**Background**

We supply household appliances to a large manufacturer that sells them under its own label and reopens the price every year. It wants a robot vacuum and mop with a docking station, for people who want to touch dust and dirty water only every few weeks. We mould plastics and assemble by hand. Our moulds draw no deeper than 250 mm, and every change of screwdriver bit costs time on the line.

**Goals**

- The robot sweeps, vacuums and mops in one run.
- It works for 90 minutes on a charge and recharges within 4 hours.
- Its fan gives at least 7,000 Pa.
- It passes under furniture 120 mm high, through gaps of 420 mm, and over door sills of 15 mm.
- It carries 0.2 L each of clean and dirty water.
- The station charges the robot, empties its dust, refills its clean water, takes its dirty water, and washes and dries the mop.
- The station holds 3.5 L of clean water, 3.5 L of dirty water and 3 L of dust.
- The user cleans the mop and the dirty-water containers without tools.

**Constraints**

- Volume: 50,000 a year.
- Station with the robot parked: at most 500 mm deep, 470 mm wide and 500 mm high.
- Robot and station together: at most 13 kg.
- Supply: 230 V, at most 900 W.
- Safety to IEC 60335. Children's fingers must not reach moving or live parts, also while a container is out.
- Use: indoors, on hard floors and carpet, with water, detergent, hair and grit.
- Factory cost: at most €190 a set. Motors, bearings and connectors should be of common sizes that several suppliers make, so that we can answer the yearly price talks.

The designer's answer:

## What the floor and the user ask

I take the robot at 3.3 kg with water (32 N), an estimate. Four cases size it:

- **Sill of 15 mm.** A 70 mm wheel stands on the edge with a lever of √(35² − 20²) = 28.7 mm. Half the robot on it asks 16 N × 28.7 mm = 0.46 N·m.
- **Full station tank.** Water and tank weigh about 4.1 kg, so the handle bears 40 N; its pins and the lid's latch are to be tested.
- **90 minutes.** A pack of 14.4 V × 6.4 Ah = 92 Wh allows 61 W on average.
- **Docking.** Two water couplings, a dust seal and two contacts must close without a latch.

## Where everything goes

| Choice | Taken | Alternative, and why it loses |
|---|---|---|
| Cleaning tool | One 196 mm roller, half pile, half fins | A second roller of this size behind the first would have only 2 × √(154² − 140²) = 128 mm of length inside the belly, and would take the tanks' place |
| Docking | Backwards | Nose first, the dust duct must pass battery and caster, then a bumper that moves 4 mm |
| Station tanks | Side by side above the bay | Beside the bay, the 470 mm limit leaves (470 − 405) / 2 = 33 mm on each side for tank and walls, and no hand fits in to clean them |
| Dirty water | Air pumps evacuate the tanks | A water pump would pass hair and grit through its valves |
| Station skin | Shell 229 mm deep, plus a rear cover | One 278 mm shell is deeper than our moulds |

The skin is 3 mm thick. At 5 mm, its 0.58 m² would add about 1.3 kg and use up the 13 kg.

## Wheels that drop 26 mm

Each wheel hangs on an arm that swings 24° about its motor, so the motor's weight stays on the pivot. A 10 N spring pulls the arm down. The belly clears the floor by 9 mm, and its bevel runs up under the bumper so that a sill lifts the nose.

Three 12:48 stages give 64:1. Pinion and cluster gear also serve the roller drive, so three pinions and five clusters come from two moulds.

| Axis | Needs | Has |
|---|---|---|
| Wheel | 0.46 N·m on the sill | 0.35 N·m rated, 1.0 peak; 0.3 m/s |
| Roller | 10 N × 0.5 friction × 22 mm = 0.11 N·m, or 0.19 with 17 N at the top of its float, plus the scraper | 0.19 N·m rated, 0.34 peak; at 10 N that leaves 0.08 rated for the scraper, whose drag is to be tested; if it asks more, it must bite less |
| Side brush | Light bristle drag | 0.03 N·m, 0.34 N at the tips |

At 1 N·m the last wheel mesh carries 1.0 / 0.0192 = 52 N. That is 38 MPa at the small tooth's root, which acetal, yielding near 65 MPa, bears as a peak. The wheel stands 9.5 mm outside its 6801 bearing, which takes at most about 105 N: 25 from the weight, 44 from the wheel's pull and 36 from the mesh. That is small beside this bearing's static rating of about 900 N. Lidar and fan come with their own motors and bearings.

## Sweeping and wringing with one roller

The roller floats on a sprung head. Water drips on the pile through ten 1 mm jets. A steel scraper bites 1.5 mm into the 8 mm pile, and clears the fins by 0.3 mm. The wrung water runs into a gutter. Dry dirt leaves by the suction mouth in front.

More spring force would mop harder, but it takes load off the wheels while adding drag. I accept an estimated 7 N dry and 10 N with a full tank.

## Docking by weight

The parked wheels stand on 17° chocks, 14.5° on the sloping ramp. About 28 N on the wheels × sin 14.5° = 7 N holds the robot against two ribs. The dust seal pushes back with 3 N and the contacts with 1.3 N each, 5.6 N in all. Posts guide the flanks. A runner above and a track under the tail wheel keep the valves at nozzle height.

## Materials and processes at 50,000 a year

This volume pays for moulds. Walls carry at least 0.5° of draft in most places, and slides are kept to what lies across the draw.

| Pieces | Material | Process |
|---|---|---|
| Station shell, rear cover, base, frame, liner, tank well, bag chamber, hood | ABS V0, as mains parts lie inside | Injection moulding |
| Chassis, upper shell, bumper, arms, wheel housings, handles | PC-ABS, for knocks | Injection moulding |
| Tanks, lids, bin, front panel, ramp, hubs | ABS | Injection moulding |
| Roller housing, guard, water rail | PBT-GF30, stiff and proof against detergent | Injection moulding |
| Top cover, sensor panes | PC | Injection moulding, polished |
| Tray, strainer, detergent tank | PP | Injection moulding |
| Gears, forks; small wheels | Acetal; PA6 | Injection moulding |
| Tyres; brush hub | TPE; TPU | Injection moulding |
| Nozzles; seals | Silicone; EPDM | Press moulding |
| Gaskets, filters; pile | Foam; felt | Die cutting |
| Roller core; fins | Aluminium tube; TPE profile | Sawn to length |
| Scraper; charging plates; contacts | Stainless; brass; phosphor bronze | Stamping |
| Wheel, head and bumper springs | Spring steel | Coiling |

## Bought parts, leads and hoses

The cost aim decides for brushed can motors on wheels and roller. Motors, 686 and 6801 bearings, pumps, JST connectors and the 24 V supply are common sizes. One 2.9 × 9.5 screw serves most joints, and two cross bits drive all screws: size 0 the 2.2 mm ones, size 1 the rest.

Leads have slack at the arms and the head. Plugs differ by series or pin count, so that most wrong connections are impossible or harmless. The blower relay's plug has six pins, four of them empty: one with two pins would also fit a pump's header, where the blower would run without the panel switch. Clean water and air in the robot use 3 × 5 mm hose; dirty water and the station use 4 × 6 mm.

## Keeping fingers and water out

A reed switch stops the 800 W blower when the front panel is off. The blower's inlet has 3.5 mm slots, and bars leave 4.6 mm gaps before the robot's fan. But with the bin out, a child's finger can reach the turning roller through the 14 mm high suction mouth, so a switch on the bin must stop the roller. The tank well catches spills above the electrics and drains them to the sump.

## Assembly and service

Wheel arms and roller head are built first, then fitted to the chassis. Fan, tanks and pumps follow, then board, bumper and upper shell. Battery, bin and top cover come last. In the station, dryer and bay liner go on the base, then frame, shell, tank well and rear cover.

By hand the user removes guard, roller, strainer, tray, bag, bin and station tanks. A 24 mm bung opens the robot's dirty tank for rinsing. Four screws free the battery cover.

## Check against the brief

- **One run, and the station's tasks:** provided for; cleaning, washing and drying to be tested.
- **Carpet:** to be tested. A sensor finds it, but nothing lifts the wet roller, so the controller must vacuum carpets before mopping and avoid them after.
- **90 minutes:** to be tested. Fan (40 W) and roller (20 W) at full power leave 1 W for all the rest, so the controller holds the fan to 25 W on a full run, which leaves 61 − 25 − 20 = 16 W.
- **Recharge in 4 hours:** to be tested; 6.4 Ah / 2.2 A = 2.9 h, plus the taper.
- **7,000 Pa:** met by the fan's rating of 8,000 Pa at its full 40 W; held to 25 W, it gives about 8,000 × (25 / 40)^⅔ = 5,800 Pa. Whether a full run needs 7,000 Pa is to be asked of the buyer.
- **Furniture and gaps:** met; 105 mm high, 363 mm wide over the side brush.
- **Sill:** to be tested. The torque suffices, but a smooth tyre would need a friction of 28.7 / 20 = 1.4 to climb it, so the tread must hook on. With the belly on the sill, the caster's axle is only 2 mm above the edge, which asks a push of √(11² − 2²) / 2 = 5.4 times its load; a larger caster has to be worked out.
- **Robot water, 0.2 L each:** missed. The tanks hold about 0.2 L to the brim, but their level sensors stop at an estimated 0.17 L of clean and 0.16 L of dirty water. Before release, both tanks must grow taller, with the deck and turret, into the 120 − 105 = 15 mm left under the furniture; by how much has to be worked out, and the station's runner must rise as much, its bay perhaps too.
- **Station water, 3.5 L each:** met for clean water, which stands 110 mm deep in a tank of 126 mm; missed for dirty water, as the float calls that tank full at an estimated 2.5 L. Before release, that tank must grow taller by the missing 1 L over its 320 cm², about 31 mm, with its standpipes, float and reed, so that as much air as now stays above the water. At 452 + 31 = 483 mm the station keeps 17 mm for a higher bay. The reed would then stand at 390 + 31 = 421 mm, above the tank well's rim at 407 mm, so how well and skin rise with the tank has to be worked out.
- **Dust, 3 L:** to be tested; the bag goes in at about 2.4 L and must swell between the ribs.
- **Cleaning without tools:** met for the mop and the station's tank; the robot's dirty tank can only be rinsed through its bung, which is to be tested.
- **Size:** met; 444 × 423 × 452 mm without the mains plug; a bristle of the side brush can stand 7 mm further out in front.
- **Mass:** met without water; estimated 11.7 kg.
- **900 W:** to be tested; 800 + (41 charging + 36 drying) / 0.88 = 888 W would leave only 12 W, so the controller stops charging, drying and pumps while the blower runs. The blower must keep to its rating.
- **IEC 60335:** to be tested; the brief's rule on fingers is missed until the bin has its switch.
- **Mould depth:** met; 229 mm at most.
- **Common sizes:** met for bearings and connectors; the motors have common cans, but their knurled and grooved shafts must be agreed with each supplier.
- **€190:** not costed. Shared gears, brushed motors, one main screw and common bought sizes serve it.

Weak spots: mop pressure is modest, and docking has only 1.4 N in hand, or an estimated 0.8 N when tolerances press the contacts hardest; if the robot doesn't stay put with empty tanks, the chocks must be steeper. None of the changes due before release is in the model yet: it lacks the bin's switch and the larger caster, and still has the robot's tanks, deck and turret, the station's runner and bay, and the station's dirty tank, tank well and skin at their old heights.

design.py (build123d, millimetres) builds the pieces and their assembly, and ends with product, the parts list, where each made piece names the folder of its shop programs. Its other words: bodies: what moves as one, the first standing still; joins: how the copies of a body hold; joints: a tree, each at 0 in the pose drawn; stops: copies that meet at the end of a range; couples: gears, screws, belts and cables; followers: pushed along until they touch; springs: their two ends; cables: drawn only; order: each copy with the way it comes from, and how far; show: about six seconds of the product at work; bends: pressed aside as the other moves; limbs: a latch, tab or flap that bends as part of its piece; yearly: how many are made in a year; spec: the ratings, loads, sizes and flows of such a product; drives: what moves each axis. Part 1 of 5:

FILE: design.py
"""Robot vacuum with a hybrid roller, parked in its all-in-one station."""
import functools
import math

from build123d import *


DRAFT = 0.5  # least draft of the mouldings
WALL = 2  # the robot's mouldings
THICK = 3  # its belly and skirt, and the station's large mouldings
CAN_WALL = 2.5  # its tanks and their lids
SIDES = (1, -1)  # left, right
PILOT, CLEAR, BOSS_D = 2.4, 3.2, 6.2  # for 2.9 thread-forming screws
SMALL_PILOT, SMALL_CLEAR, SMALL_BOSS_D = 1.85, 2.4, 4.6  # for 2.2 thread-forming screws
MAGNET_D, MAGNET_T, PANEL_MAGNET_D, PANEL_MAGNET_T = 8, 1.5, 10, 3
PIN_GRIP, KNURL_GRIP, LID_GRIP = 0.06, 0.04, 0.09  # interference in plastic: of plain steel, of knurled pins, and of push-in lids
GLUE_GAP = 0.1
SMALL_HOSE, LARGE_HOSE = (3, 5), (4, 6)  # bore and outside of the silicone hoses
CLIP_SEAT = 3.5  # from a spigot's tip to the middle of its clip

# The robot has a frame of its own: z = 0 is its floor, x its way ahead, and the wheels' axle lies over the origin.
PARK_X, PARK_Z, PITCH = 263, 19.5, 2.5  # where it stands on the ramp, nose down
ROBOT = Location((PARK_X, 0, PARK_Z), (0, PITCH, 0))

# Robot: skin
ROBOT_R, ROBOT_H = 176, 105
BELLY_R, BELLY_Z = 154, 9
FLOOR_Z = BELLY_Z + THICK
SEAT_Z, SEAT_D = FLOOR_Z - WALL, 6.2  # counterbores of the screws in the belly
SKIRT_R, SKIRT_Z = 174, 22
LIP_R = SKIRT_R - THICK - 0.3  # the chassis' lip inside the skirt
SHOULDER_R, SHOULDER_Z = 172, 80
CROWN_R, TOP_Z = 154, 88.5
COVER_R, DECK_Z = 147, 86
CEILING_Z = DECK_Z - WALL
SHELL_END_X, BUMPER_X = 54, 60  # the gap between shell and bumper
TURRET_X, TURRET_R, COLLAR_R = 38, 36, 38.5
TURRET_POSTS = [(TURRET_X + 33.5 * math.cos(math.radians(a)), 33.5 * math.sin(math.radians(a))) for a in (0, 90, 180, 270)]
BUTTON_X, BUTTON_L, BUTTON_W, BUTTON_TRAVEL, BUTTON_PLAY = 111.5, 16, 46, 0.3, 0.4
GRILLE_TOP_Z, GRILLE_PITCH, SLOT_H = 73, 5.9, 3
GRILLES = {1: ([(-21, -1), (-44, -24)], 6), -1: ([(-25, -1)], 5)}  # side: columns, open rows of the seven
PORT = (12.5, 50.5, 35.5, 74)  # x and z of the wall sensor's window, on the right
PORT_Y = -159
PANE_Y, PANE_Z, PANE_X, PANE_FLARE = 47, (33, 75), 164, 25  # the obstacle sensor's window in the bumper
COVER_MAGNETS = [(x, s * 95) for x in (-80, 80) for s in SIDES]
SHELL_SCREWS = [(x, s * y) for x, y in ((126, 68), (2, 150), (-105, 123.5)) for s in SIDES]
SHELL_SEAT_Z = 62

# Robot: bumper
BUMPER_TRAVEL = 4
FRONT_R, FRONT_Z, HOOK_Y = 159, 62, 143  # the chassis' front wall and the bumper's hooks
RIM_Z, RIM_R = 21, 164
SILL_Z = RIM_Z - 0.4  # the belly's bevel runs on under the rim, so that a door sill lifts the robot
BEVEL_NOTCH = (63.5, 25)  # angle and width of the notch in the bevel, on each side
RIM_SCREW_R, RIM_ANGLES = 168.6, (-64, -45, -22, 22, 45, 64)
RIM_SCREWS = [(RIM_SCREW_R * math.cos(math.radians(a)), RIM_SCREW_R * math.sin(math.radians(a))) for a in RIM_ANGLES]
RIM_PLAY = 0.6  # these screws stand in slots along the rim
TAB_ANGLES = (-55, -37, 37, 55)
BUMPER_SPRING = (123, 143, 85, 45)  # from x, to x, y, z
BUMPER_SWITCH = (141.5, 50, 40)
SWITCH_PITCH, LEAF_HINGE, LEAF_SWING = 6.5, (-5.4, 4.6), 12

# Gears: a 12-tooth pinion, clusters of 48 and 12, outputs of 48 and 36
MODULE, SHIFT, BACKLASH = 0.8, 0.3, 0.14
SMALL_TEETH, BIG_TEETH, ROLLER_TEETH = 12, 48, 36
STAGE = MODULE * (SMALL_TEETH + BIG_TEETH) / 2
BIG_W, SMALL_W, PINION_W, PIN_D, SHAFT_D = 4.5, 6.5, 5.5, 3, 2.3
MOTOR_D, MOTOR_SCREW_R, MOTOR_PAD = 27.7, 8.5, 0.5  # can size 385 and 395

# Wheel modules: (x, z) of the shafts, y of the left side
WHEEL_R, WHEEL_Y, WHEEL_W, HUB_R = 35, 125, 18, 31
TYRE_LUGS, KEY_W, KEY_H = 20, 2.4, 1.2  # a key of the hub lies under each inner lug of the tread
TRAIN_RISE, TRAIN_FALL = 15, -45
AXLE = (0, WHEEL_R)
SECOND, FIRST = [(k * STAGE * math.cos(math.radians(TRAIN_RISE)), WHEEL_R + k * STAGE * math.sin(math.radians(TRAIN_RISE))) for k in (1, 2)]
PIVOT = (FIRST[0] + STAGE * math.cos(math.radians(TRAIN_FALL)), FIRST[1] + STAGE * math.sin(math.radians(TRAIN_FALL)))
ARM_IN, ARM_OUT, ARM_DROP = 93, 115, 24
ARM_SCREWS = [(4, 61.5), (72, 50), (38, 19.5)]
COLLAR_D, TRUNNION_D = 32, 10
HORN_X, HORN_Y, HORN_Z = (68, 76), 103, 75.5
WHEEL_SPRING = (-4.5, 75.5, 96.5, 79)  # from x, to x, y, z
WHEEL_WIRE = 0.6
HOOK_Z = 82.8  # the top of the housing's peg
FINGER_Z, BARB = 81.5, 1.1  # the arm's finger swings clear of the deck; its barb keeps the eye on when the wheel hangs
HOUSING_X, HOUSING_Y, HOUSING_Z = (-40.5, 43.5, 84.5), (90.1, 117.9, 138.5), 73.5
HOUSING_SCREWS = [(15, 87.4), (-20, 141.2), (78, 120.6)]
LIFT_SWITCH = (57, 109.1)

# Caster, tail wheel and side brush
CASTER_X, CASTER_TRAIL, CASTER_R, CASTER_W = 128, 6, 11, 14
CASTER_ROOF_Z, CASTER_TOP_Z, STEM_D = 27, 40, 6
TAIL_X, TAIL_Z, TAIL_R, TAIL_W = -144, 9, 6, 10  # clear of the floor; it carries the robot's back over the ramp's hump
TAIL_SCREWS = [(TAIL_X, s * 12.6) for s in SIDES]
BRUSH = (101, -102)
BRUSH_R, BRUSH_ARM_R, BRUSH_Z, BRUSH_ANGLES = 87, 26, 4.5, (-28, 92, 212)
BRUSH_GROOVE, BRUSH_GRIP = (3.2, 4.7, 5.34), 0.16  # diameter and z of the DIN 6799 groove in the gearmotor's shaft; the hub's interference on that shaft
BRUSH_SCREWS = [(BRUSH[0], BRUSH[1] + s * 8.5) for s in SIDES]

# Roller head
ROLLER = (-74, 22)
ROLLER_R, CORE_R, CORE_WALL, ROLLER_HALF = 22, 14, 1.5, 98
CAP_R, SKIN_R, FIN_R, FINS = 17, 15.5, 20.2, 4
HEAD_X, HEAD_HALF, HEAD_Z, GUTTER_X, GUARD_Z = (-100, -48), 110, 48, -111, 6
HEAD_PIVOT, HEAD_UP, HEAD_DOWN = (-32, 26), 3.5, 4
HEAD = ROBOT * Pos(HEAD_PIVOT[0], 0, HEAD_PIVOT[1]) * Rot(Y=-HEAD_DOWN) * Pos(-HEAD_PIVOT[0], 0, -HEAD_PIVOT[1])  # in the station the head hangs on its stops
HEAD_SPRINGS = [(ROLLER[0], s * 40) for s in SIDES]
SPRING_PINS, SPRING_FOOT_Z = [(-75.2, y) for _, y in HEAD_SPRINGS], 45.4  # over the springs' seats when the head hangs
HEAD_STOP = (-104, 113.5)
GUARD_SNAPS, SNAP_HALF, SNAP_BITE, EAR_Z = [(HEAD_X[1], 101, 1), (HEAD_X[1], -101, 1), (GUTTER_X, 0, -1)], 4, 0.55, 24.5  # x of the wall, y, the way out from it
FOOT_SCREWS = [(-54, 104), (-94, 104)]
SCRAPER_T, SCRAPER_BITE = 1, 1.5  # it wrings the pile by a fifth, and clears the fins
SCRAPER_SCREWS = [(-104, y) for y in (-90, -30, 30, 90)]
MOUTH = (-68, 4, 28, 42)  # y and z of the suction mouth
FUNNEL_X, FUNNEL_Z, THROAT_HALF = -68, 52.5, 95
RAIL_X, RAIL_HALF, RAIL_INLET_Y, RAIL_H, GALLERY = -86, 97, -24, 3.7, (7, 2.3)
JETS, JET_PITCH, JET_D, JET_Z = 10, 19, 1, 42
DIP, ELBOW_Z = (-104.5, -103.8), 3.7  # the gutter's drain tube; the height of an elbow's spigot over its seat
STRAINER_HALF, STRAINER_Z, STRAINER_SLOT = 99.9, 13.2, 1
DRIVE_IN, DRIVE_OUT, DRIVE_PIN_L, LIP_SEAL_Y = 110.2, 126.7, 18, 103.7
DRIVE_CLUSTER = (ROLLER[0], ROLLER[1] + MODULE * (SMALL_TEETH + ROLLER_TEETH) / 2)
DRIVE_MOTOR = (ROLLER[0], DRIVE_CLUSTER[1] + STAGE)
DRIVE_SCREWS = [(-55, 57), (-94.5, 23)]

# Dust and water in the robot
BIN_X, BIN_Y, BIN_Z, BIN_WALL = (-42.5, -2.5), (-78, 30), 84, 1.6
OUTLET = (-37, -8, 56, 76)  # x and z of the bin's window to the fan
FAN_SLOTS, FAN_BAR = 5, 1.5  # bars in the duct's window keep fingers from the fan while the bin is out
FILTER_Y = (11.5, 12, 16, 26)  # mesh, foam, HEPA
FAN, FAN_R, FAN_Z = (-10, 60), 27, (16, 50)
FAN_SCREWS = [(FAN[0] + 31 * math.cos(math.radians(a)), FAN[1] + 31 * math.sin(math.radians(a))) for a in (20, -140)]
FAN_EAR_Z = 22
DOCK_X, DOCK_HALF, DUCT_HALF, DUCT_Z = -170, 34, 17, (55, 78)
DOCK_SCREWS = [(s * 16, 31) for s in SIDES]
FILL, DRAIN, RECEIVER, SENDER = (-6, 44), (6, 31), (16, 44), (-16, 44)  # y and z on the dock plate
DOCK_VALVE_D, DOCK_VALVE_L, DOCK_SOCKET_D = 10, 18, 6.4
PLATE_Y, PLATE_Z, PLATE_SCREW_Z, PLATE_T = 26, (36, 68), 63, 0.5
TANK_R, TANK_X, TANK_Y, TANK_Z, SHELF, TANK_WALL = 165, -114, (19, 106), 79, (-92, 58), 1.5
TANK_SCREWS, TANK_GATE, OVERFLOW = [(-138, 38), (-126, 78)], (-130, -58), (-123, 46)
DIRTY_INLET, AIR_OUTLET, BUNG, BUNG_D = (-103.5, -32), (-85, 74.5), (-110, -72), 24
ROBOT_LEVELS = [(38, 72), (-56, 68)]  # y and z of the level sensors on the tanks' fronts
PUMPS, PUMP_D, PUMP_Z = [(-56, -142), (-78, -128)], 19, (20, 52)
SLEEVE_D, SLEEVE_WALL, SLEEVE_L = 22.6, 2, 12

# Electrics in the robot
BATTERY_X, BATTERY_HALF, BATTERY_H, POCKET_Z = (34, 102), 37, 37, 51
NICHE, NICHE_Z = (12, 31, -20, 20), 42  # behind the pack, with room for two fingers beside its plug
PACK_PLUG_X, PACK_SOCKET = 21.5, (9, 16)
BATTERY_SCREWS = [(x, s * 45) for x in (40, 96) for s in SIDES]
BOARD_X, BOARD_HALF, BOARD_Z, BOARD_T = (24, 124), 58, 59, 1.6
BOARD_SCREWS = [(x, s * 33) for x in (38, 98) for s in SIDES]
LIDAR_SCREWS, LIDAR_EAR_Z = [(TURRET_X + x, s * 33) for x in (-22, 22) for s in SIDES], 76
DROP_SENSORS = [(143, 33, 90), (143, -33, 90), (56, 131, 0), (56, -131, 0)]  # x, y, turn
CARPET_SENSOR, SPEAKER = (15, -55), (104, 68)
PLUG_SIZES = {"ZH": (1.5, 3.5, 5.6), "PH": (2, 4.5, 8), "XH": (2.5, 5.8, 10), "XA": (2.5, 6.4, 9.8), "VH": (3.96, 8.5, 16.5)}  # JST series: pitch, depth, height when plugged
MAIN_PLUGS = {  # what it serves: JST header, x, y, turn
    "fan": ("XH4", 33, 53, 0), "receiver": ("PH3", 45.5, 53, 0), "charge": ("XA2", 55.5, 53.5, 0), "roller": ("XH2", 65, 53, 0), "left wheel": ("PH6", 78, 53, 0),
    "left lift": ("ZH2", 90, 53, 0), "left drop": ("PH3", 99, 53, 0), "sender": ("ZH2", 108, 53, 0), "clean tank": ("PH3", 27.5, 42, 90), "dirty tank": ("PH3", 27.5, -42, 90),
    "clean pump": ("PH2", 30, -53, 180), "dirty pump": ("PH2", 38, -53, 180), "carpet": ("PH3", 47, -53, 180), "battery": ("VH3", 60.5, -52.5, 180), "right wheel": ("PH6", 77, -53, 180),
    "wall": ("PH4", 91, -53, 180), "right lift": ("ZH2", 101, -53, 180), "right drop": ("PH3", 110, -53, 180),
    "brush": ("PH2", 119.5, -44, 90), "right bumper": ("ZH2", 119.5, -36, 90), "front right drop": ("PH3", 119.5, -27, 90), "obstacle": ("PH4", 119.5, -15, 90),
    "lidar": ("ZH4", 119.5, 15, 90), "front left drop": ("PH3", 119.5, 27, 90), "left bumper": ("ZH2", 119.5, 36, 90), "speaker": ("ZH2", 119.5, 44, 90)}  # the lidar takes 5 V, so its plug differs from those of the 3.3 V sensors

# Station: skin
STATION_H, STATION_HALF, STATION_L = 452, 211.5, 444
SEAM_X, FOOT_X, FRONT_X = 48.7, 232.5, 278
REAR_R, CORNER_R, HEM_Z, RIM_TOP_Z = 45, 32, 1, 407
NOTCH_X, NOTCH_Z, SLOPE_Z, BEVEL = 198, (27, 74), 215, 7
STEP_X = (186, 210)  # the rim rises from the tanks to the front
REAR_SCREWS, RECESS_D, RECESS_X = [(s * 198, z) for z in (31, 208.5, 369) for s in SIDES], 16, 24
PANEL_HALF, PANEL_Z, PANEL_X = 170, (259, 451), (305, 299)
LID_X, LID_Y, LID_Z, LID_R = (9.5, 210), (5, 204), (421, 451), 36
HANDLE_PIVOT, HANDLE_T, HANDLE_Z, HANDLE_TIP_X, HANDLE_LIFT = (138, 437), 4, 424, (145, 157), 73
HANDLE_PIN_D, HANDLE_PIN_L, HANDLE_PIN_OUT = 4, 6, 3.4
HINGE, HINGE_Y, LUG_HALF, LID_OPEN = (17.7, 416), (42, 164), 3, 90
LID_GASKET_T, LID_VENT = 2.4, (37, 22)
LID_LIP_X, LID_LIP_Z, RIM_FLANGE = 62, 441, (9, 52, 154)  # what backs the tanks' rims: the lid's lip, and behind a flange (depth, from y, to y)
CATCH_Z, CATCH_BITE, CATCH_HALF, TONGUE_HALF, TONGUE_BEND = 425.5, 1.3, 6, 12, 4.5  # the lids' latch
RAMP_R, RIB_Y, RIB_X, RIB_PITCH, RIBS = 62, (106, 165), 305, 9.5, 15
GRIP = (238, 260, 3, 18)  # x and z of the dotted grips on the ramp's sides

# Station: inside
BASE_HALF, BASE_Z, TROUGH, TROUGH_Z, SUMP = 202.3, 20.5, (131, 220, 126), 6, (64, 108)
FEET = [(x, s * 180) for x in (36, 212) for s in SIDES]
RAMP_PEGS = [(244, s * 60) for s in SIDES]
BAY_X, BAY_Z = 86, 135
GUIDE_X, GUIDE_Y = 104.9, 70  # two ribs stop the robot's back
POSTS, POST_D, POST_Z = [(226, s * 175.9) for s in SIDES], 11, 52  # two posts lead its flanks in
RUNNER_X, RUNNER_Z, RUNNER_LEAD = 128, 114.6, 20  # a runner holds its back down while the wheels cross the chocks, so that the valves meet the nozzles
CHOCK_ANGLE, CHOCK_H, CHOCK_PIT = 17, 1.6, 0.6  # the parked wheels stand on the chocks' slopes, over pits, so that the robot's weight holds it against the ribs with 7 N
SUMP_HOSE, WELL_DRAIN = (69, 117), (78, 117)
LINER_SCREWS = [(74, y) for y in (-170, -40, 40, 170)]
LUG_SCREWS, LUG_X = [(s * 188, 152) for s in SIDES], 228
FRAME_X, FRAME_SCREWS = 40, [(52, y) for y in (-180, -40, 40, 180)]
WELL_X, WELL_HALF, WELL_Z = (20, 210.5), 206, 312
WELL_SCREWS = [(199, s * 140) for s in SIDES]
WING_X, WING_Y, WING_Z = (210.8, 213.3), (152.2, 206.3), 448.3
GUIDE_RIB_Z, GUIDE_PLAY = (343, 357), 0.45  # ribs with sloping tops lead the tanks onto their couplings
CAN_X, CAN_Y, CAN_Z, CAN_R = (25, 205), (8.5, 200.5), (318, 447), 34  # the 3.5 litre tanks
TANK_LIFT = 140
CAN_FEET = [(125, 105)] + [(x, y) for x in (55, 185) for y in (28, 181)]
VALVE, STANDPIPES, FLOAT = (90, 60), [(80, -32), (125, -32)], (41.5, 110)  # the standpipes: water in, air out
STANDPIPE_Z = 433
NIPPLE_D, NIPPLE_L, SOCKET_D = 7.6, 11, 11.6  # the tanks' couplings
VALVE_D, O_RING, O_RING_Z = 12, (7, 1.5), (-2.1, -0.3)  # the poppet valves; bore, cord and groove of their O-rings
FLOAT_Z, FLOAT_H, FLOAT_TRAVEL, FLOAT_MAGNET_Z = {1: 323, -1: 387}, 16, 14, 3
REED_Z = {1: FLOAT_Z[1] + FLOAT_TRAVEL + FLOAT_MAGNET_Z, -1: FLOAT_Z[-1] + FLOAT_MAGNET_Z}  # the reeds stand along the magnets' axes, and open when a tank is out, the clean one low or the dirty one full
CHAMBER_X, CHAMBER_HALF, CHAMBER_Z, CHAMBER_BACK, DIVIDER_Y = 211, 152, (226, 446), 4, 88
CHAMBER_SCREWS, CHAMBER_EAR_X = [(s * 160, z) for z in (245, 432) for s in SIDES], 266.5
WINDOW_HALF, WINDOW_Z = 148, (272, 436)
PANEL_MAGNETS = [(s * 161.5, z) for z in (285, 405) for s in SIDES]
PEG_HOLE, PEG_PLAY = 5.3, 1.2  # one of the panel's two pegs stands in a slot
PANEL_SWITCH = (161.5, 320)  # a reed and a magnet of its own, without which the blower stays off
REED_OFFSET = 7  # the magnet faces one blade of that reed, not its middle
HOSE_D, HOSE_X, HOSE_Z, HOSE_BEND = 32, 36, (93.7, 293), 30
BLOWER, BLOWER_R = (-90, 250), 52
BLOWER_SCREWS = [(BLOWER[0] + s * 58, BLOWER[1]) for s in SIDES]
STATION_PUMPS, STATION_PUMP_X, STATION_PUMP_D, STATION_PUMP_Z = (60, 105, 150), (140, 200), 27, 153
DRAIN_VALVE_Y, TEE = 5, (105, 53)
PUMP_EAR, PUMP_EAR_Z = (180, 18), 146
PUMP_SCREWS = [(PUMP_EAR[0], y + s * PUMP_EAR[1]) for y in (*STATION_PUMPS, DRAIN_VALVE_Y) for s in SIDES] + [(TEE[0], TEE[1] - 10)]
SUPPLY, RELAY, CONTROL, INLET = (-115, 165), (-70, 268), (112, 200), (-115, 48)  # y, z
SUPPLY_SCREWS = [(SUPPLY[0] + s * 38.5, SUPPLY[1] + z) for z in (-52.5, 52.5) for s in SIDES]
RELAY_SCREWS = [(RELAY[0] + s * 23.8, RELAY[1]) for s in SIDES]
CONTROL_SIZE, CONTROL_X = (90, 70), 32
CONTROL_HOLES = [(u, v) for u in (-40, 40) for v in (-30, 30)]
CONTROL_PLUGS = {  # what it serves: JST header, u, v, turn
    "supply": ("XH4", 24, -30, 180), "dryer": ("XH2", 11, -30, 180), "contacts": ("XA2", 0, -30.5, 180), "beacon": ("ZH2", -11, -30, 180), "relay": ("PH6", -22, -30, 180),
    "drain valve": ("PH2", 32, 30, 0), "water pump": ("PH2", 24, 30, 0), "detergent pump": ("PH2", 12, 30, 0), "air pump": ("PH2", 0, 30, 0), "clean level": ("ZH2", -12, 30, 0), "dirty level": ("ZH2", -24, 30, 0),
    "station receiver": ("PH3", -40, -12, 90), "panel": ("PH4", -40, 12, 90)}  # the panel's reed switches 24 V, and has a plug of its own size with the outer pins empty; so has the relay, lest the blower run without that reed
DRYER_Y, DRYER_X = -105, (62, 82)
DRYER_SCREWS = [(72, DRYER_Y + s * 40) for s in SIDES]
HOOD_X, HOOD_Y, HOOD_H, HOOD_WALL = (86.5, 104, 112, 128), (DRYER_Y - 28, 102), (15, 6), 1.8  # it spreads the dryer's air along the roller
HOOD_SCREWS, HOOD_JETS = [(118, y) for y in (-110, 59)], 10
TRACK_HALF, TRACK_GAP, TRACK_TOE_X, TRACK_LEAD = 5, 0.7, 130.6, 60  # on the hood, a track under the tail wheel: with water aboard the robot leans back on it, and its valves still meet the nozzles
CONTACT_T, CONTACT_W, CONTACT_FOOT, CONTACT_LEG, CONTACT_BEND, CONTACT_R, CONTACT_Z, CONTACT_HOLE = 0.3, 8, 14, 24.5, 18, 1, 95, 8
CONTACT_FREE = 9  # the leaves are bent so many degrees further than they sit: the parked robot presses each back by 3.9 mm, with 1.3 N
CONTACT_CROWN, CONTACT_CROWN_R, CONTACT_TAIL = 80, 2, 5  # a leaf's crown wipes its charging plate; its tail meets the bay's wall before the leaf takes a set
VENT_Y, VENT_Z, VENTS = (-150, -40), 240, 8
DETERGENT = (218.5, 292.5, 90.5, 147.5, 274, 362)
BAG_RIBS = (-125, -50, 50)
BAG_X, BAG_Y, BAG_Z = (218, 284), (-145, 85), (273, 434)  # as it is put in; it swells to 3 litres between the ribs


# Sketches and features that the pieces share

PLANES = {"x": Plane.YZ, "y": Plane.XZ, "z": Plane.XY}
WAYS = {"x": Vector(1, 0, 0), "y": Vector(0, 1, 0), "z": Vector(0, 0, 1)}


def sin(angle):
    return math.sin(math.radians(angle))


def cos(angle):
    return math.cos(math.radians(angle))


def tan(angle):
    return math.tan(math.radians(angle))


def outline(*corners):
    """A sketch through corners (u, v), or (u, v, radius) where they are rounded."""
    points, turns, edges = [Vector(*c[:2]) for c in corners], [], []
    for k, (p, corner) in enumerate(zip(points, corners)):
        if len(corner) < 3 or not corner[2]:
            turns.append((p, p, p))
            continue
        a, b = (points[k - 1] - p).normalized(), (points[(k + 1) % len(points)] - p).normalized()
        half, r = math.acos(a.dot(b)) / 2, corner[2]
        turns.append((p + a * (r / math.tan(half)), p + (a + b).normalized() * (r / math.sin(half) - r), p + b * (r / math.tan(half))))
    for (start, middle, end), (after, _, _) in zip(turns, turns[1:] + turns[:1]):
        if start is not end:
            edges.append(Edge.make_three_point_arc(start, middle, end))
        if (after - end).length > 1e-6:
            edges.append(Edge.make_line(end, after))
    return Face(Wire(edges))


def rect(u0, u1, v0, v1, r=0, grow=0):
    (u0, u1), (v0, v1) = sorted((u0, u1)), sorted((v0, v1))
    return outline((u0 - grow, v0 - grow, r), (u1 + grow, v0 - grow, r), (u1 + grow, v1 + grow, r), (u0 - grow, v1 + grow, r))


def disc(d, at=(0, 0)):
    return Face(Wire.make_circle(d / 2, Plane((at[0], at[1], 0))))


def discs(d, places):
    return [disc(d, at) for at in places]


def hull(*circles):
    """The band round circles (u, v, radius), given anticlockwise."""
    pairs, edges = list(zip(circles, circles[1:] + circles[:1])), []
    normals = [math.atan2(b[1] - a[1], b[0] - a[0]) - math.acos((a[2] - b[2]) / math.dist(a[:2], b[:2])) for a, b in pairs]
    on = lambda c, angle: (c[0] + c[2] * math.cos(angle), c[1] + c[2] * math.sin(angle))
    for k, (a, b) in enumerate(pairs):
        sweep_by = (normals[k] - normals[k - 1]) % math.tau
        edges.append(Edge.make_three_point_arc(on(a, normals[k - 1]), on(a, normals[k] - sweep_by / 2), on(a, normals[k])))
        edges.append(Edge.make_line(on(a, normals[k]), on(b, normals[k])))
    return Face(Wire(edges))


def oblong(d, play):
    """A hole drawn out by the play to both sides along u."""
    return hull((-play, 0, d / 2), (play, 0, d / 2))


def arch(at, d, down_to):
    """A slot with a round top, open downward."""
    return hull((at[0], at[1], d / 2), (at[0], down_to, d / 2 + (at[1] - down_to) * tan(1)))


def prism(sketch, a, b, axis="z", draft=DRAFT):
    """The sketch, in (x, y), (x, z) or (y, z), drawn from a to b along the axis; it narrows toward b by the draft."""
    way = WAYS[axis] * math.copysign(1, b - a)
    face = (Pos(WAYS[axis] * a) * (PLANES[axis] * sketch)).face()
    solid = extrude(face, abs(b - a), dir=way, mode=Mode.PRIVATE).solid()
    if not draft:
        return solid
    flanks = [f for f in solid.faces() if abs(f.normal_at().dot(way)) < 0.5]
    return solid.draft(flanks, Plane(WAYS[axis] * a, z_dir=way), draft)


def pad(sketches, a, b, axis="z", draft=DRAFT, within=None, mode=Mode.ADD):
    """Adds drafted bosses, ribs or walls with their root at a; within: the body that trims them."""
    solids = [prism(s, a, b, axis, draft) for s in (sketches if isinstance(sketches, list) else [sketches])]
    add([part for s in solids for part in (s & within).solids()] if within else solids, mode=mode)


def pocket(sketches, a, b, axis="z", draft=DRAFT):
    """Cuts drafted pockets with their mouth at a."""
    pad(sketches, a, b, axis, draft, mode=Mode.SUBTRACT)


def holes(d, places, a, b, axis="z"):
    pocket(discs(d, places), a, b, axis, 0)


def bores(d, places, mouth, end, axis="z"):
    """Deep holes, on core pins with draft."""
    pocket(discs(d, places), mouth, end, axis, 0.6)


def bearing_seat(d, at, mouth, floor):
    """A seat along y: a lead-in, then 2.9 mm without draft, which grips the ring."""
    grip = floor + math.copysign(2.9, mouth - floor)
    pocket(disc(d - PIN_GRIP + 2 * abs(mouth - grip) * tan(5), at), mouth, grip, "y", 5)
    holes(d - PIN_GRIP, [at], grip, floor, "y")


def spigot(hose, places, root, tip, axis="z"):
    """The barbs of the bought parts: 1 mm over the hose's bore, each with a bead whose cone leads the hose on."""
    d, neck = hose[0] + 1, tip - math.copysign(2.5, tip - root)
    pad(discs(d, places), root, neck, axis, 0)
    pad(discs(d + 0.4, places), neck, tip, axis, 8)


def stub(hose, places, root, tip, axis="z"):
    """Moulded spigots, 1 mm over the hose's bore where its spring clip sits, with conical tips."""
    d, neck = hose[0] + 1 + 2 * (abs(tip - root) - CLIP_SEAT) * tan(DRAFT), tip - math.copysign(1.5, tip - root)
    pad(discs(d, places), root, neck, axis)
    pad(discs(d - 2 * abs(neck - root) * tan(DRAFT), places), neck, tip, axis, 10)


def passage(hose):
    """The bore of that hose's spigots."""
    return hose[0] - 0.7


def nipple(places, seat, axis="z"):
    """The pins of the tanks' couplings, with conical tips."""
    neck = seat + NIPPLE_L - 2
    pad(discs(NIPPLE_D, places), seat - 1, neck, axis)
    pad(discs(NIPPLE_D - 2 * (NIPPLE_L - 1) * tan(DRAFT), places), neck, neck + 2, axis, 25)


def turned(*profile, at=(0, 0), mode=Mode.ADD):
    """Revolves a profile of (r, z) about the upright through at."""
    return revolve(Pos(*at) * (Plane.XZ * outline(*profile)), Axis((*at, 0), (0, 0, 1)), mode=mode).solid()


def mirrored(left):
    with BuildPart() as right:
        mirror(left, Plane.XZ)
    return right.part


def both(places):
    """Places on the left, and their mirror images on the right."""
    return [(x, s * y) for s in SIDES for x, y in places]


def flat(sketch, thickness):
    """A piece cut from sheet."""
    with BuildPart() as blank:
        extrude(sketch, thickness, dir=(0, 0, 1))
    return blank.part


def frame(width, height, band, r=2):
    """A gasket's outline round an opening."""
    opening = (-width / 2, width / 2, -height / 2, height / 2)
    return (rect(*opening, r + band, band) - rect(*opening, r)).face()


def gear(teeth):
    """Involute teeth at 20 degrees, the first on +u; the pinions' profile is shifted out, the wheels' in."""
    shift = SHIFT if teeth == SMALL_TEETH else -SHIFT
    pitch = MODULE * teeth / 2
    base, tip, root = pitch * cos(20), pitch + MODULE * (1 + shift), pitch - MODULE * (1.25 - shift)
    involute = lambda r: math.tan(math.acos(base / r)) - math.acos(base / r)
    half = lambda r: (MODULE * (math.pi / 2 + 2 * shift * tan(20)) - BACKLASH / 2) / (2 * pitch) + involute(pitch) - involute(max(r, base))
    on = lambda r, angle: (r * math.cos(angle), r * math.sin(angle))
    foot = max(base, root)
    radii, edges = (foot, (foot + tip) / 2, tip), []
    for k in range(teeth):
        at, step = k * math.tau / teeth, math.tau / teeth
        for s in SIDES:
            edges.append(Edge.make_three_point_arc(*[on(r, at + s * half(r)) for r in radii]))
            if foot > root:
                edges.append(Edge.make_line(on(root, at + s * half(root)), on(foot, at + s * half(foot))))
        edges.append(Edge.make_line(on(tip, at - half(tip)), on(tip, at + half(tip))))
        edges.append(Edge.make_line(on(root, at + half(root)), on(root, at + step - half(root))))
    return Face(Wire(edges))


def motor_screws(motor, toward):
    """A can's two screws, square to the line to the gear that it drives."""
    du, dv = (toward[0] - motor[0]) / STAGE, (toward[1] - motor[1]) / STAGE
    return [(motor[0] - s * MOTOR_SCREW_R * dv, motor[1] + s * MOTOR_SCREW_R * du) for s in SIDES]


# Robot: body


def drum(grow):
    """The robot's wall and bevel as a solid, grown or shrunk."""
    return turned((0, SKIRT_Z - 2), (SKIRT_R + grow + 2 * (SKIRT_R - SHOULDER_R) / (SHOULDER_Z - SKIRT_Z), SKIRT_Z - 2), (SHOULDER_R + grow, SHOULDER_Z + 0.7 * grow),
                  (CROWN_R, TOP_Z - 0.9 + grow), (COVER_R + 1.5, TOP_Z - 0.9 + grow), (COVER_R + 1.5, DECK_Z + grow), (0, DECK_Z + grow), mode=Mode.PRIVATE)


def bowl(lift):
    """All that lies above the floor and its bevel, lifted."""
    edge = LIP_R - WALL - 0.3 * lift
    return turned((0, FLOOR_Z + lift), (BELLY_R - 0.6 - 0.3 * lift, FLOOR_Z + lift), (edge, SKIRT_Z + 1.1 + lift), (edge, ROBOT_H), (0, ROBOT_H), mode=Mode.PRIVATE)


def ahead_of(x):
    return rect(x, 200, -200, 200)


def head_stop_z():
    """The height of the posts on which the roller head rests when it hangs down."""
    return HEAD_PIVOT[1] + (ROLLER[1] - HEAD_PIVOT[1]) / cos(HEAD_DOWN) - (HEAD_PIVOT[0] - HEAD_STOP[0] + 2.5) * tan(HEAD_DOWN)


def chassis_cores():
    return [prism(disc(PILOT, at), -200, DOCK_X + 10.5, "x", 0) for at in DOCK_SCREWS]


def hatch_outline(grow=0):
    """The seat of the battery's cover: over the pack, and over its plug."""
    rear, middle, front, g = NICHE[0] - 3 - grow, BATTERY_X[0] - 4 - grow, BATTERY_X[1] + 2.5 + grow, grow
    left = [(front, 50 + g, 4 + g), (middle, 50 + g, 4 + g), (middle, NICHE[3] + 3 + g, 3 - g), (rear, NICHE[3] + 3 + g, 4 + g)]
    return outline(*left, *[(x, -y, r) for x, y, r in reversed(left)])


def socket_outline(grow=0):
    depth, width = PACK_SOCKET
    return rect(PACK_PLUG_X - depth / 2, PACK_PLUG_X + depth / 2, -width / 2, width / 2, 0.5, grow)


def make_chassis():
    above = bowl(-1)
    spring_x, _, spring_y, spring_z = BUMPER_SPRING
    switch_x, switch_y, switch_z = BUMPER_SWITCH
    battery = (*BATTERY_X, -BATTERY_HALF, BATTERY_HALF)
    with BuildPart() as chassis:
        turned((0, BELLY_Z), (BELLY_R, BELLY_Z), (LIP_R, SKIRT_Z), (LIP_R, SKIRT_Z + 3), (LIP_R - WALL, SKIRT_Z + 3), (LIP_R - WALL, SKIRT_Z + 1.1), (BELLY_R - 0.6, FLOOR_Z), (0, FLOOR_Z))
        # in front the bevel ends under the bumper's rim, and is notched at the sides, under the tabs and for the rim's screws
        front, (angle, width) = disc(2 * FRONT_R + 0.6), BEVEL_NOTCH
        pocket(ahead_of(BUMPER_X - BUMPER_TRAVEL) - front, 30, SILL_Z, draft=0)
        pocket([Rot(Z=a) * rect(FRONT_R - 2, ROBOT_R, -8.5, 8.5) - front for a in TAB_ANGLES] + [rect(x - BUMPER_TRAVEL - 2.8, x + 20, y - 2.8, y + 2.8, 1) for x, y in RIM_SCREWS], 30, 5, draft=0)
        add([Rot(Z=s * angle) * prism(outline((-width / 2, FLOOR_Z), (width / 2, FLOOR_Z), (width / 2 - 3, RIM_Z), (3 - width / 2, RIM_Z)), FRONT_R + 0.3, ROBOT_R, "x", 0) for s in SIDES], mode=Mode.SUBTRACT)
        # front wall, with the channels that guide and stop the bumper's hooks
        stop, rest, guide = BUMPER_X - BUMPER_TRAVEL - 0.1, BUMPER_X + WALL, HOOK_Y - 0.3
        channels = [outline(*[(x, s * y) for x, y in ((stop - 2.3, 140.3), (71, 140.3), (rest, 145), (rest, guide), (stop, guide), (stop, 160), (stop - 2.3, 160))][::s]) for s in SIDES]
        pad(((disc(2 * FRONT_R) - disc(2 * FRONT_R - 4.8)) & ahead_of(rest)) + channels, BELLY_Z, FRONT_Z, within=above)
        pad([Rot(Z=a) * rect(FRONT_R - 1.5, FRONT_R + 0.5, -7, 7) for a in TAB_ANGLES], RIM_Z + WALL + 0.3, BELLY_Z, within=above)
        pad([Rot(Z=a) * rect(FRONT_R - 1.5, FRONT_R + 8, -7, 7, 1) for a in TAB_ANGLES], RIM_Z + WALL + 0.25, RIM_Z + WALL + 2.75)
        pocket([rect(140, 165, -18, 18)] + [rect(140, 165, s * (switch_y - 9), s * (switch_y + 9)) for s in SIDES], FRONT_Z + 1, 21)
        pad([rect(spring_x - 2.4, spring_x + 0.3, s * (spring_y - 5), s * (spring_y + 5)) for s in SIDES], BELLY_Z + 1, spring_z + 5)
        pad([rect(spring_x - 1, 134, s * spring_y - 1.1, s * spring_y + 1.1) for s in SIDES], BELLY_Z + 1, spring_z - 3.2)
        pocket([hull((s * spring_y, spring_z, 3.3), (s * spring_y, 70, 3.8)) for s in SIDES], 126, 145, "x", 0)
        pegs = [(switch_x, s * switch_y + t * SWITCH_PITCH / 2) for s in SIDES for t in SIDES]
        pad([rect(switch_x - 1.7, switch_x + 1.7, s * switch_y - 5.5, s * switch_y + 5.5, 1) for s in SIDES], BELLY_Z + 1, switch_z)
        pad(discs(2 + PIN_GRIP + 0.01, pegs), switch_z, switch_z + 5, draft=0)
        # battery pocket with the seat of its cover, and the board's posts
        pad(hatch_outline(WALL), BELLY_Z + 1, FLOOR_Z + WALL)
        pad(rect(*battery, 4, 3), BELLY_Z + 1, POCKET_Z + WALL)
        pad(rect(*NICHE, 4, WALL), BELLY_Z + 1, NICHE_Z + WALL)
        pad(discs(BOSS_D, BATTERY_SCREWS), FLOOR_Z, FLOOR_Z + 10)
        pad(discs(BOSS_D + 0.2, BOARD_SCREWS), POCKET_Z + 1, BOARD_Z)
        # caster well
        pad(disc(45, (CASTER_X, 0)), BELLY_Z + 1, CASTER_ROOF_Z + WALL)
        pad(rect(BATTERY_X[1] + 2, CASTER_X - 16, -11, 11), BELLY_Z + 1, CASTER_ROOF_Z + 1)
        pad(disc(STEM_D + 5, (CASTER_X, 0)), CASTER_ROOF_Z + 1, CASTER_TOP_Z)
        pad(disc(4.4, (BUTTON_X, 0)), CASTER_ROOF_Z + 1, BOARD_Z)  # it backs the board under the button
        # screw wells, saddles and seats
        pad(discs(10.6, SHELL_SCREWS), BELLY_Z, SHELL_SEAT_Z, within=above)
        for y in HOUSING_Y[0], HOUSING_Y[1] - WALL:
            d = COLLAR_D if y == HOUSING_Y[0] else TRUNNION_D
            tongues = [prism(rect(PIVOT[0] - d / 2, PIVOT[0] + d / 2, s * y, s * (y + WALL)), BELLY_Z + 1, PIVOT[1] - 0.25 * d) for s in SIDES]
            add([t - prism(disc(d + 0.3, PIVOT), -130, 130, "y", 0) for t in tongues])
        tongues = [prism(rect(HEAD_PIVOT[0] - 3, HEAD_PIVOT[0] + 3, s * HOUSING_Y[0], s * (HOUSING_Y[0] + WALL)), BELLY_Z + 1, HEAD_PIVOT[1] - 2) for s in SIDES]
        add([t - prism(disc(6.3, HEAD_PIVOT), -130, 130, "y", 0) for t in tongues])
        pad([rect(HEAD_STOP[0] - 2.5, HEAD_STOP[0] + 2.5, s * HEAD_STOP[1] - 1.5, s * HEAD_STOP[1] + 1.5) for s in SIDES], BELLY_Z, head_stop_z(), within=above)
        pad(rect(*BIN_X, *BIN_Y, 5, 1.3) - rect(*BIN_X, *BIN_Y, 3.4, -0.35), BELLY_Z + 1, FLOOR_Z + 8)
        pad(discs(BOSS_D, FAN_SCREWS), BELLY_Z + 1, FAN_EAR_Z)
        pad([disc(SLEEVE_D + 4, at) - disc(SLEEVE_D - 0.8, at) for at in PUMPS], BELLY_Z, PUMP_Z[0] + SLEEVE_L, within=above)
        pad([rect(x - SLEEVE_D / 2 - 0.5, x + SLEEVE_D / 2 + 0.5, y - 0.8, y + 0.8) for x, y in PUMPS], BELLY_Z, PUMP_Z[0], within=above)
        pad(disc(31.4, SPEAKER) - disc(28.1, SPEAKER), BELLY_Z + 1, FLOOR_Z + 3)
        pad([rect(DOCK_X + WALL, DOCK_X + 11, y - 3.05, y + 3.05) for y, _ in DOCK_SCREWS], BELLY_Z, DOCK_SCREWS[0][1] + 3.1, within=above)
        pocket(rect(DOCK_X - 5, DOCK_X + WALL + 0.1, -DOCK_HALF - 0.3, DOCK_HALF + 0.3), 30, SKIRT_Z + 2)
        # what is cored from below
        pocket(hatch_outline(), BELLY_Z - 1, FLOOR_Z)
        pocket(rect(*battery, 2, 1), BELLY_Z, POCKET_Z)
        pocket(rect(*NICHE, 2), BELLY_Z, NICHE_Z)
        pocket(rect(NICHE[1] - 2, BATTERY_X[0], -7, 7), BELLY_Z, 23)  # the pack's lead passes under the wall
        pocket(disc(41, (CASTER_X, 0)), BELLY_Z - 1, CASTER_ROOF_Z)
        pocket(discs(7.2, SHELL_SCREWS), BELLY_Z - 1, SHELL_SEAT_Z - WALL)
        wheel, arm = WHEEL_R + 3, (HOUSING_Y[0] + WALL + 0.2, HOUSING_Y[1] - WALL - 0.2)
        pocket([outline((-wheel, s * arm[0], 1), (70, s * arm[0], 1), (70, s * arm[1], 1), (41, s * arm[1], 1), (41, s * 136, 3), (-wheel, s * 136, 3)) for s in SIDES], FLOOR_Z + 0.5, BELLY_Z - 1, draft=0)
        rear, front = GUTTER_X - 1.5, HEAD_X[1] + 3
        pocket(outline((rear, -111.3, 3), (front, -111.3, 3), (front, 111.3, 1), (-51, 111.3, 1), (-51, 130, 3), (-98, 130, 3), (-98, 111.3, 1), (rear, 111.3, 3)), 24, BELLY_Z - 1)
        pocket([rect(x, x + out * 6, y - 6, y + 6, 1) for x, y, out in GUARD_SNAPS], FLOOR_Z + 0.5, BELLY_Z - 1, draft=0)
        pocket(rect(TAIL_X - TAIL_R - 0.8, TAIL_X + TAIL_R + 0.8, -TAIL_W / 2 - 3.2, TAIL_W / 2 + 3.2, 1), FLOOR_Z + 0.5, BELLY_Z - 1, draft=0)
        pocket(socket_outline(0.1), NICHE_Z + WALL + 0.5, NICHE_Z - 1, draft=0)
        pocket([Pos(x, y) * Rot(Z=a) * rect(-7, 7, -3, 3, 1) for x, y, a in DROP_SENSORS], FLOOR_Z + 0.5, BELLY_Z - 1, draft=0)
        holes(14 + GLUE_GAP, [CARPET_SENSOR], BELLY_Z - 1, FLOOR_Z + 1)
        holes(9, [OVERFLOW], BELLY_Z - 1, FLOOR_Z + 1)
        holes(8, [(sum(BIN_X) / 2, sum(BIN_Y) / 2), TANK_GATE], FLOOR_Z - 0.3, FLOOR_Z + 1)  # room for the gate marks under bin and tank
        holes(7.2, [BRUSH], BELLY_Z - 1, FLOOR_Z + 1)
        holes(25.4, [BRUSH], FLOOR_Z, FLOOR_Z + 2.5)  # a flat seat for the brush's motor
        holes(3, [SPEAKER] + [(SPEAKER[0] + r * cos(a), SPEAKER[1] + r * sin(a)) for r, step in ((5, 60), (10, 30)) for a in range(0, 360, step)], BELLY_Z - 1, FLOOR_Z + 1)
        bores(STEM_D + 0.3, [(CASTER_X, 0)], CASTER_ROOF_Z - 1, CASTER_TOP_Z + 1)
        holes(CLEAR, SHELL_SCREWS, SHELL_SEAT_Z - 3, SHELL_SEAT_Z + 1)
        for d, depth in (CLEAR, FLOOR_Z + 1), (SEAT_D, SEAT_Z):
            holes(d, both(HOUSING_SCREWS) + both(TANK_SCREWS) + BRUSH_SCREWS + TAIL_SCREWS, BELLY_Z - 1, depth)
        holes(PILOT, BATTERY_SCREWS, BELLY_Z, FLOOR_Z + 8.5)
        holes(PILOT, BOARD_SCREWS, POCKET_Z + 1, BOARD_Z + 1)  # blind, over the cells
        holes(PILOT, FAN_SCREWS, FLOOR_Z, FAN_EAR_Z + 1)
        add(chassis_cores(), mode=Mode.SUBTRACT)
    return chassis.part

def make_battery_cover():
    with BuildPart() as cover:
        pad(hatch_outline(-0.3), FLOOR_Z, BELLY_Z, draft=2)
        pad([rect(x - 0.7, x + 0.7, -30, 30) for x in (48, 68, 88)], FLOOR_Z, POCKET_Z - BATTERY_H - 0.1)  # the pack lies on these ribs
        holes(CLEAR, BATTERY_SCREWS, BELLY_Z - 1, FLOOR_Z + 1)
        holes(SEAT_D, BATTERY_SCREWS, BELLY_Z - 1, SEAT_Z)
    return cover.part


def shell_cores(side):
    """Grille slots, blind grooves under them, and on the right the port."""
    columns, open_rows = GRILLES[side]
    skin, cuts = drum(-0.5), []
    for row in range(7):
        z = GRILLE_TOP_Z - row * GRILLE_PITCH
        for x0, x1 in columns:
            slot = prism(rect(x0, x1, z - SLOT_H / 2, z + SLOT_H / 2, 1), side * 220, side * 162, "y", 0)
            cuts.append(slot if row < open_rows else (slot - skin).solid())
    return cuts + [prism(rect(*PORT, 6), -220, PORT_Y + 3, "y", 0)] * (side < 0)


def head_pin_z():
    """The height at which the shell's spring pins stop the roller head on its way up."""
    du, dz = HEAD_PIVOT[0] - ROLLER[0] + 2, HEAD_Z + 6 - HEAD_PIVOT[1]
    return HEAD_PIVOT[1] + du * sin(HEAD_UP) + dz * cos(HEAD_UP)


def button_outline(grow=0):
    return rect(BUTTON_X - BUTTON_L / 2, BUTTON_X + BUTTON_L / 2, -BUTTON_W / 2, BUTTON_W / 2, 6 + grow, grow)


def make_upper_shell():
    inside = drum(-1)
    with BuildPart() as shell:
        turned((SKIRT_R - THICK, SKIRT_Z), (SKIRT_R, SKIRT_Z), (SHOULDER_R, SHOULDER_Z, 2), (CROWN_R, TOP_Z - 0.9, 8), (COVER_R + 0.3, TOP_Z - 0.2), (COVER_R + 0.3, DECK_Z), (0, DECK_Z), (0, CEILING_Z),
               (COVER_R + 2, CEILING_Z), (COVER_R + 2.6, DECK_Z), (CROWN_R - 0.5, DECK_Z - 0.4), (SHOULDER_R - THICK, SHOULDER_Z - 0.9))
        pocket(ahead_of(SHELL_END_X) - disc(2 * COVER_R + 3.6), TOP_Z + 1, SKIRT_Z - 1)
        # the turret's collar
        pad(disc(2 * COLLAR_R, (TURRET_X, 0)), DECK_Z - 1, TOP_Z + 0.3)
        pocket(disc(2 * COLLAR_R - 4, (TURRET_X, 0)), CEILING_Z - 1, TOP_Z + 0.3 - WALL)
        holes(59, [(TURRET_X, 0)], CEILING_Z, TOP_Z + 1)
        holes(SMALL_CLEAR, TURRET_POSTS, CEILING_Z, TOP_Z + 1)
        # under the deck
        pad(discs(BOSS_D + 0.5, SHELL_SCREWS), DECK_Z, SHELL_SEAT_Z, within=inside)
        pad(discs(BOSS_D + 0.2, LIDAR_SCREWS), DECK_Z - 1, LIDAR_EAR_Z)
        pad(discs(6.6, SPRING_PINS), DECK_Z - 1, head_pin_z())
        pad(discs(MAGNET_D + 3, COVER_MAGNETS), DECK_Z - 1, CEILING_Z - 1)
        pad(button_outline(1.8), DECK_Z - 1, CEILING_Z - 3)
        holes(PILOT, SHELL_SCREWS, SHELL_SEAT_Z - 1, SHELL_SEAT_Z + 17)
        holes(PILOT, LIDAR_SCREWS, LIDAR_EAR_Z - 1, CEILING_Z + 0.5)
        pocket(discs(3.4, SPRING_PINS), DECK_Z + 1, head_pin_z() + WALL)
        holes(MAGNET_D + GLUE_GAP, COVER_MAGNETS, DECK_Z + 1, DECK_Z - MAGNET_T)
        pocket(button_outline(0.2), CEILING_Z - 4, DECK_Z + 1, draft=0.5)
        # the bin's well, with room for two fingers and for the flap's frame; the hole over the dirty tank's bung
        pocket([rect(*BIN_X, *BIN_Y, 4.3, 0.3), rect(BIN_X[0] - 13, BIN_X[1] + 13, -68, -46, 8), rect(BIN_X[0] - FRAME_T, BIN_X[1] - 9, -FRAME_HALF, FRAME_HALF, 1, 0.6), disc(BUNG_D + 6, BUNG)], DECK_Z + 1, CEILING_Z - 1)
        pocket(rect(-180, -160, -DOCK_HALF - 0.8, DOCK_HALF + 0.8), SKIRT_Z - 1, DUCT_Z[1] + 1)
        add(shell_cores(1) + shell_cores(-1), mode=Mode.SUBTRACT)
    return shell.part


def make_top_cover():
    with BuildPart() as cover:
        turned((0, DECK_Z), (COVER_R - 0.5, DECK_Z), (COVER_R - 0.6, TOP_Z - 0.5), (COVER_R - 1.1, TOP_Z), (0, TOP_Z))
        holes(2 * COLLAR_R + 0.6, [(TURRET_X, 0)], DECK_Z - 1, TOP_Z + 1)
        pocket(button_outline(0.4), DECK_Z - 1, TOP_Z + 1)
        pocket(disc(30, (-COVER_R - 9, 0)), TOP_Z + 1, DECK_Z - 1, draft=0)  # finger notch
        holes(MAGNET_D + GLUE_GAP, COVER_MAGNETS, DECK_Z - 1, DECK_Z + MAGNET_T)
    return cover.part


def make_turret_cap():
    eaves = ROBOT_H - 6
    with BuildPart() as cap:
        turned((0, ROBOT_H), (TURRET_R - 3.4, ROBOT_H), (TURRET_R - 3.2, ROBOT_H - 0.3), (TURRET_R - 3, ROBOT_H), (TURRET_R - 0.1, ROBOT_H, 1.2), (TURRET_R, eaves), (TURRET_R - 1.6, eaves), (TURRET_R - 1.7, ROBOT_H - WALL), (0, ROBOT_H - WALL), at=(TURRET_X, 0))
        pad(discs(SMALL_BOSS_D + 0.1, TURRET_POSTS), ROBOT_H - 1.5, TOP_Z + 0.3)
        bores(SMALL_PILOT, TURRET_POSTS, TOP_Z + 0.3, ROBOT_H - 4)
    return cap.part


def make_button():
    flange = CEILING_Z - 3 - BUTTON_PLAY  # it lies on its switch, clear of the shell
    with BuildPart() as button:
        pad(button_outline(), flange, TOP_Z)
        fillet(button.edges().group_by(Axis.Z)[-1], 0.5)
        pad(button_outline(1.5), flange, flange - 1.5)
        pocket(button_outline(-1.5), flange - 2, TOP_Z - 1.5)
        pad(disc(4, (BUTTON_X, 0)), TOP_Z - 1, BOARD_Z + BOARD_T + 5)  # the stem to the switch
    return button.part


def make_port_surround():
    with BuildPart() as surround:
        pad(rect(*PORT, 6, -0.02), -176, PORT_Y, "y", 0.5, within=drum(0.6))
        pocket(rect(*PORT, 4, -2.3), -176, PORT_Y + 1, "y", 1)
    return surround.part


def make_port_pane():
    with BuildPart() as pane:
        pad(rect(*PORT, 5.5, -0.5), PORT_Y, PORT_Y + 1.5, "y", 2)
    return pane.part


def pane_outline(grow=0):
    return rect(-PANE_Y, PANE_Y, *PANE_Z, 12 + grow, grow)


def bumper_core():
    return prism(pane_outline(0.05 + 30 * tan(PANE_FLARE)), SKIRT_R + 30, PANE_X - 3, "x", PANE_FLARE)


def make_bumper():
    inside, hem = drum(-1), RIM_Z + WALL
    _, seat_x, spring_y, _ = BUMPER_SPRING
    switch_x, switch_y, switch_z = BUMPER_SWITCH
    with BuildPart() as bumper:
        turned((SKIRT_R - WALL, hem), (SKIRT_R, hem), (SHOULDER_R, SHOULDER_Z, 2), (CROWN_R - 0.7, TOP_Z - 0.6), (CROWN_R - 0.8, TOP_Z - 2.8), (SHOULDER_R - WALL, SHOULDER_Z - 1.4))
        # hooks, screw bosses, runners, spring seats and strikers
        pad([rect(BUMPER_X - 3, BUMPER_X + WALL + 0.62, s * (HOOK_Y - 0.5), s * 170) for s in SIDES], DECK_Z + 1, hem, within=inside)
        pad([Rot(Z=a) * rect(RIM_SCREW_R - 2.7, SKIRT_R + 3, -2.7, 2.7, 2.5) for a in RIM_ANGLES], DECK_Z, hem, within=inside)
        pad([Rot(Z=a) * rect(FRONT_R + 5, SKIRT_R, -1.1, 1.1) for a in TAB_ANGLES], DECK_Z, hem + 3, within=inside)
        pad([outline((seat_x - 0.35, s * (spring_y - 4)), (seat_x + 2, s * (spring_y - 4)), (seat_x + 2, s * (spring_y - 1)), (154, s * (spring_y - 1)), (154, s * (spring_y + 5)), (seat_x - 0.35, s * (spring_y + 5))) for s in SIDES], DECK_Z, 40, within=inside)
        pad([rect(switch_x + 9.6, 168, s * (switch_y + 5.2) - 1.4, s * (switch_y + 5.2) + 1.4) for s in SIDES], DECK_Z + 1, switch_z - 1, within=inside)
        pad(ahead_of(BUMPER_X - 0.03), hem - 3, TOP_Z + 1, mode=Mode.INTERSECT)
        bores(SMALL_PILOT, RIM_SCREWS, hem, hem + 10)
        add(bumper_core(), mode=Mode.SUBTRACT)
    return bumper.part


def make_bumper_rim():
    with BuildPart() as rim:
        turned((RIM_R, RIM_Z), (ROBOT_R - 1, RIM_Z), (ROBOT_R, RIM_Z + 1.5), (ROBOT_R - 0.1, RIM_Z + 3.5), (ROBOT_R - 0.9, RIM_Z + 6), (SKIRT_R + 0.2, RIM_Z + 6), (SKIRT_R + 0.1, RIM_Z + WALL), (RIM_R, RIM_Z + WALL))
        pad(ahead_of(BUMPER_X + 3), RIM_Z - 1, RIM_Z + 7, mode=Mode.INTERSECT)
        pocket([rect(BUMPER_X, BUMPER_X + 10, s * 163.2, s * 170) for s in SIDES], RIM_Z - 1, RIM_Z + 7, draft=0)  # its ends are bevelled
        pocket([Pos(*at) * Rot(Z=a + 90) * oblong(SMALL_CLEAR, RIM_PLAY) for at, a in zip(RIM_SCREWS, RIM_ANGLES)], RIM_Z - 1, RIM_Z + WALL + 1, draft=0)
    return rim.part


def make_front_pane():
    with BuildPart() as pane:
        pad(pane_outline(), SKIRT_R, PANE_X, "x", PANE_FLARE, within=drum(0))
        pocket(pane_outline(-2.2), SKIRT_R, PANE_X + WALL, "x", PANE_FLARE)
    return pane.part


# Robot: wheel modules


def arm_outline(grow=0):
    big = MODULE * BIG_TEETH / 2 + 3.5 + grow
    return hull((*AXLE, big), (*PIVOT, 18 + grow), (*ARM_SCREWS[1], 6.5 + grow), (*FIRST, big), (*ARM_SCREWS[0], 6.5 + grow))


@functools.cache
def make_left_arm_case():
    floor, rim = ARM_IN + WALL, ARM_OUT - WALL
    _, hook_x, hook_y, hook_z = WHEEL_SPRING
    with BuildPart() as case:
        pad(arm_outline(), rim, ARM_IN, "y", 0.8)
        # the horn meets both stops; its finger takes the spring's eye, and its blade trips the lift switch
        (back, front), seat = HORN_X, hook_z - 1
        pad(outline((back, 52), (front, 52), (front, seat, 0.3), (front - 4, seat, 0.3), (front - 4, HORN_Z), (back, HORN_Z)), HORN_Y, ARM_IN, "y")
        throat, under = hook_x - WHEEL_WIRE / 2 - 0.33, hook_z + WHEEL_WIRE
        pad(outline((front - 3.5, seat - 1), (throat, seat - 1), (throat, under), (throat + BARB, under), (throat + BARB, under + 0.9), (throat, FINGER_Z), (front - 3.5, FINGER_Z, 0.6)), hook_y + 1.2, hook_y - 1.2, "y", 0)
        pad(outline((back, HORN_Z - 1), (front - 3.8, HORN_Z - 1), (front - 3.8, seat + 3, 1), (back, seat + 3, 1)), HORN_Y, HORN_Y - 2.7, "y")
        pad((rect(HORN_X[0] + 0.01, HORN_X[1] - 0.01, 45, HORN_Z) & arm_outline(0.2)).face(), HORN_Y - 0.5, rim, "y")  # a land over the horn, so that it leaves the mould
        pocket([arm_outline(-WALL), rect(HORN_X[0] + WALL, HORN_X[1] - WALL, 52, HORN_Z - WALL, 0.5) - arm_outline(0.3)], rim + 0.1, floor, "y", 0.8)
        pad(disc(COLLAR_D + 3.4, PIVOT), ARM_IN + 1, ARM_IN - 0.5, "y")
        pad(disc(COLLAR_D, PIVOT), ARM_IN, ARM_IN - 5, "y", 0.8)
        pad(disc(17, AXLE), floor - 1, floor + 5.5, "y", 1)
        pad(disc(7, FIRST), floor - 1, floor + 0.5, "y")
        pad(discs(5, motor_screws(PIVOT, FIRST)), floor - 1, floor + MOTOR_PAD, "y")
        pad(disc(7, SECOND), floor - 1, floor + 6, "y", 1)
        pad(discs(BOSS_D + 0.4, ARM_SCREWS), floor - 1, rim - 2.6, "y", 0.8)
        pocket(disc(MOTOR_D + 0.6, PIVOT), ARM_IN - 6, ARM_IN, "y", 1)
        holes(10.1, [PIVOT], ARM_IN - 1, floor + 1, "y")
        holes(2.8, motor_screws(PIVOT, FIRST), ARM_IN - 1, floor + 1, "y")
        bearing_seat(13, AXLE, floor + 5.6, floor + 0.5)  # for a 686 bearing
        holes(10.5, [AXLE], floor + 1, floor - 0.2, "y")
        holes(PIN_D, [FIRST], ARM_IN + 1, rim, "y")  # each pin is tight in its long boss, and located at its other end
        holes(PIN_D - PIN_GRIP / 3, [SECOND], ARM_IN + 1, rim, "y")
        bores(PILOT, ARM_SCREWS, rim - 2.6, floor + 2, "y")
    return case.part


def make_right_arm_case():
    return mirrored(make_left_arm_case())


@functools.cache
def make_left_arm_cover():
    rim = ARM_OUT - WALL
    with BuildPart() as cover:
        pad(arm_outline(), rim, ARM_OUT, "y")
        pad(disc(25, AXLE), rim + 1, rim + 6.5, "y", 1)
        pad(disc(TRUNNION_D + 4, PIVOT), rim + 1, ARM_OUT + 0.5, "y")
        pad(disc(TRUNNION_D, PIVOT), ARM_OUT, ARM_OUT + 5, "y")
        pad(disc(7, FIRST), rim + 1, rim - 6, "y")
        pad(disc(7, SECOND), rim + 1, rim - 0.5, "y")
        pad(discs(8.6, ARM_SCREWS), rim + 1, rim - 2.6, "y")
        pocket(disc(TRUNNION_D - 4, PIVOT), rim - 1, ARM_OUT + 3, "y")
        bearing_seat(21, AXLE, rim - 0.1, rim + 5)  # for a 6801 bearing
        pocket(disc(18.5, AXLE), rim + 4, rim + 7, "y", 2)
        holes(PIN_D - PIN_GRIP / 3, [FIRST], rim - 7, ARM_OUT - 0.9, "y")
        holes(PIN_D, [SECOND], rim - 7, ARM_OUT - 0.9, "y")
        holes(5.9, ARM_SCREWS, ARM_OUT + 1, rim - 0.6, "y")
        holes(CLEAR, ARM_SCREWS, rim, rim - 3, "y")
    return cover.part


def make_right_arm_cover():
    return mirrored(make_left_arm_cover())
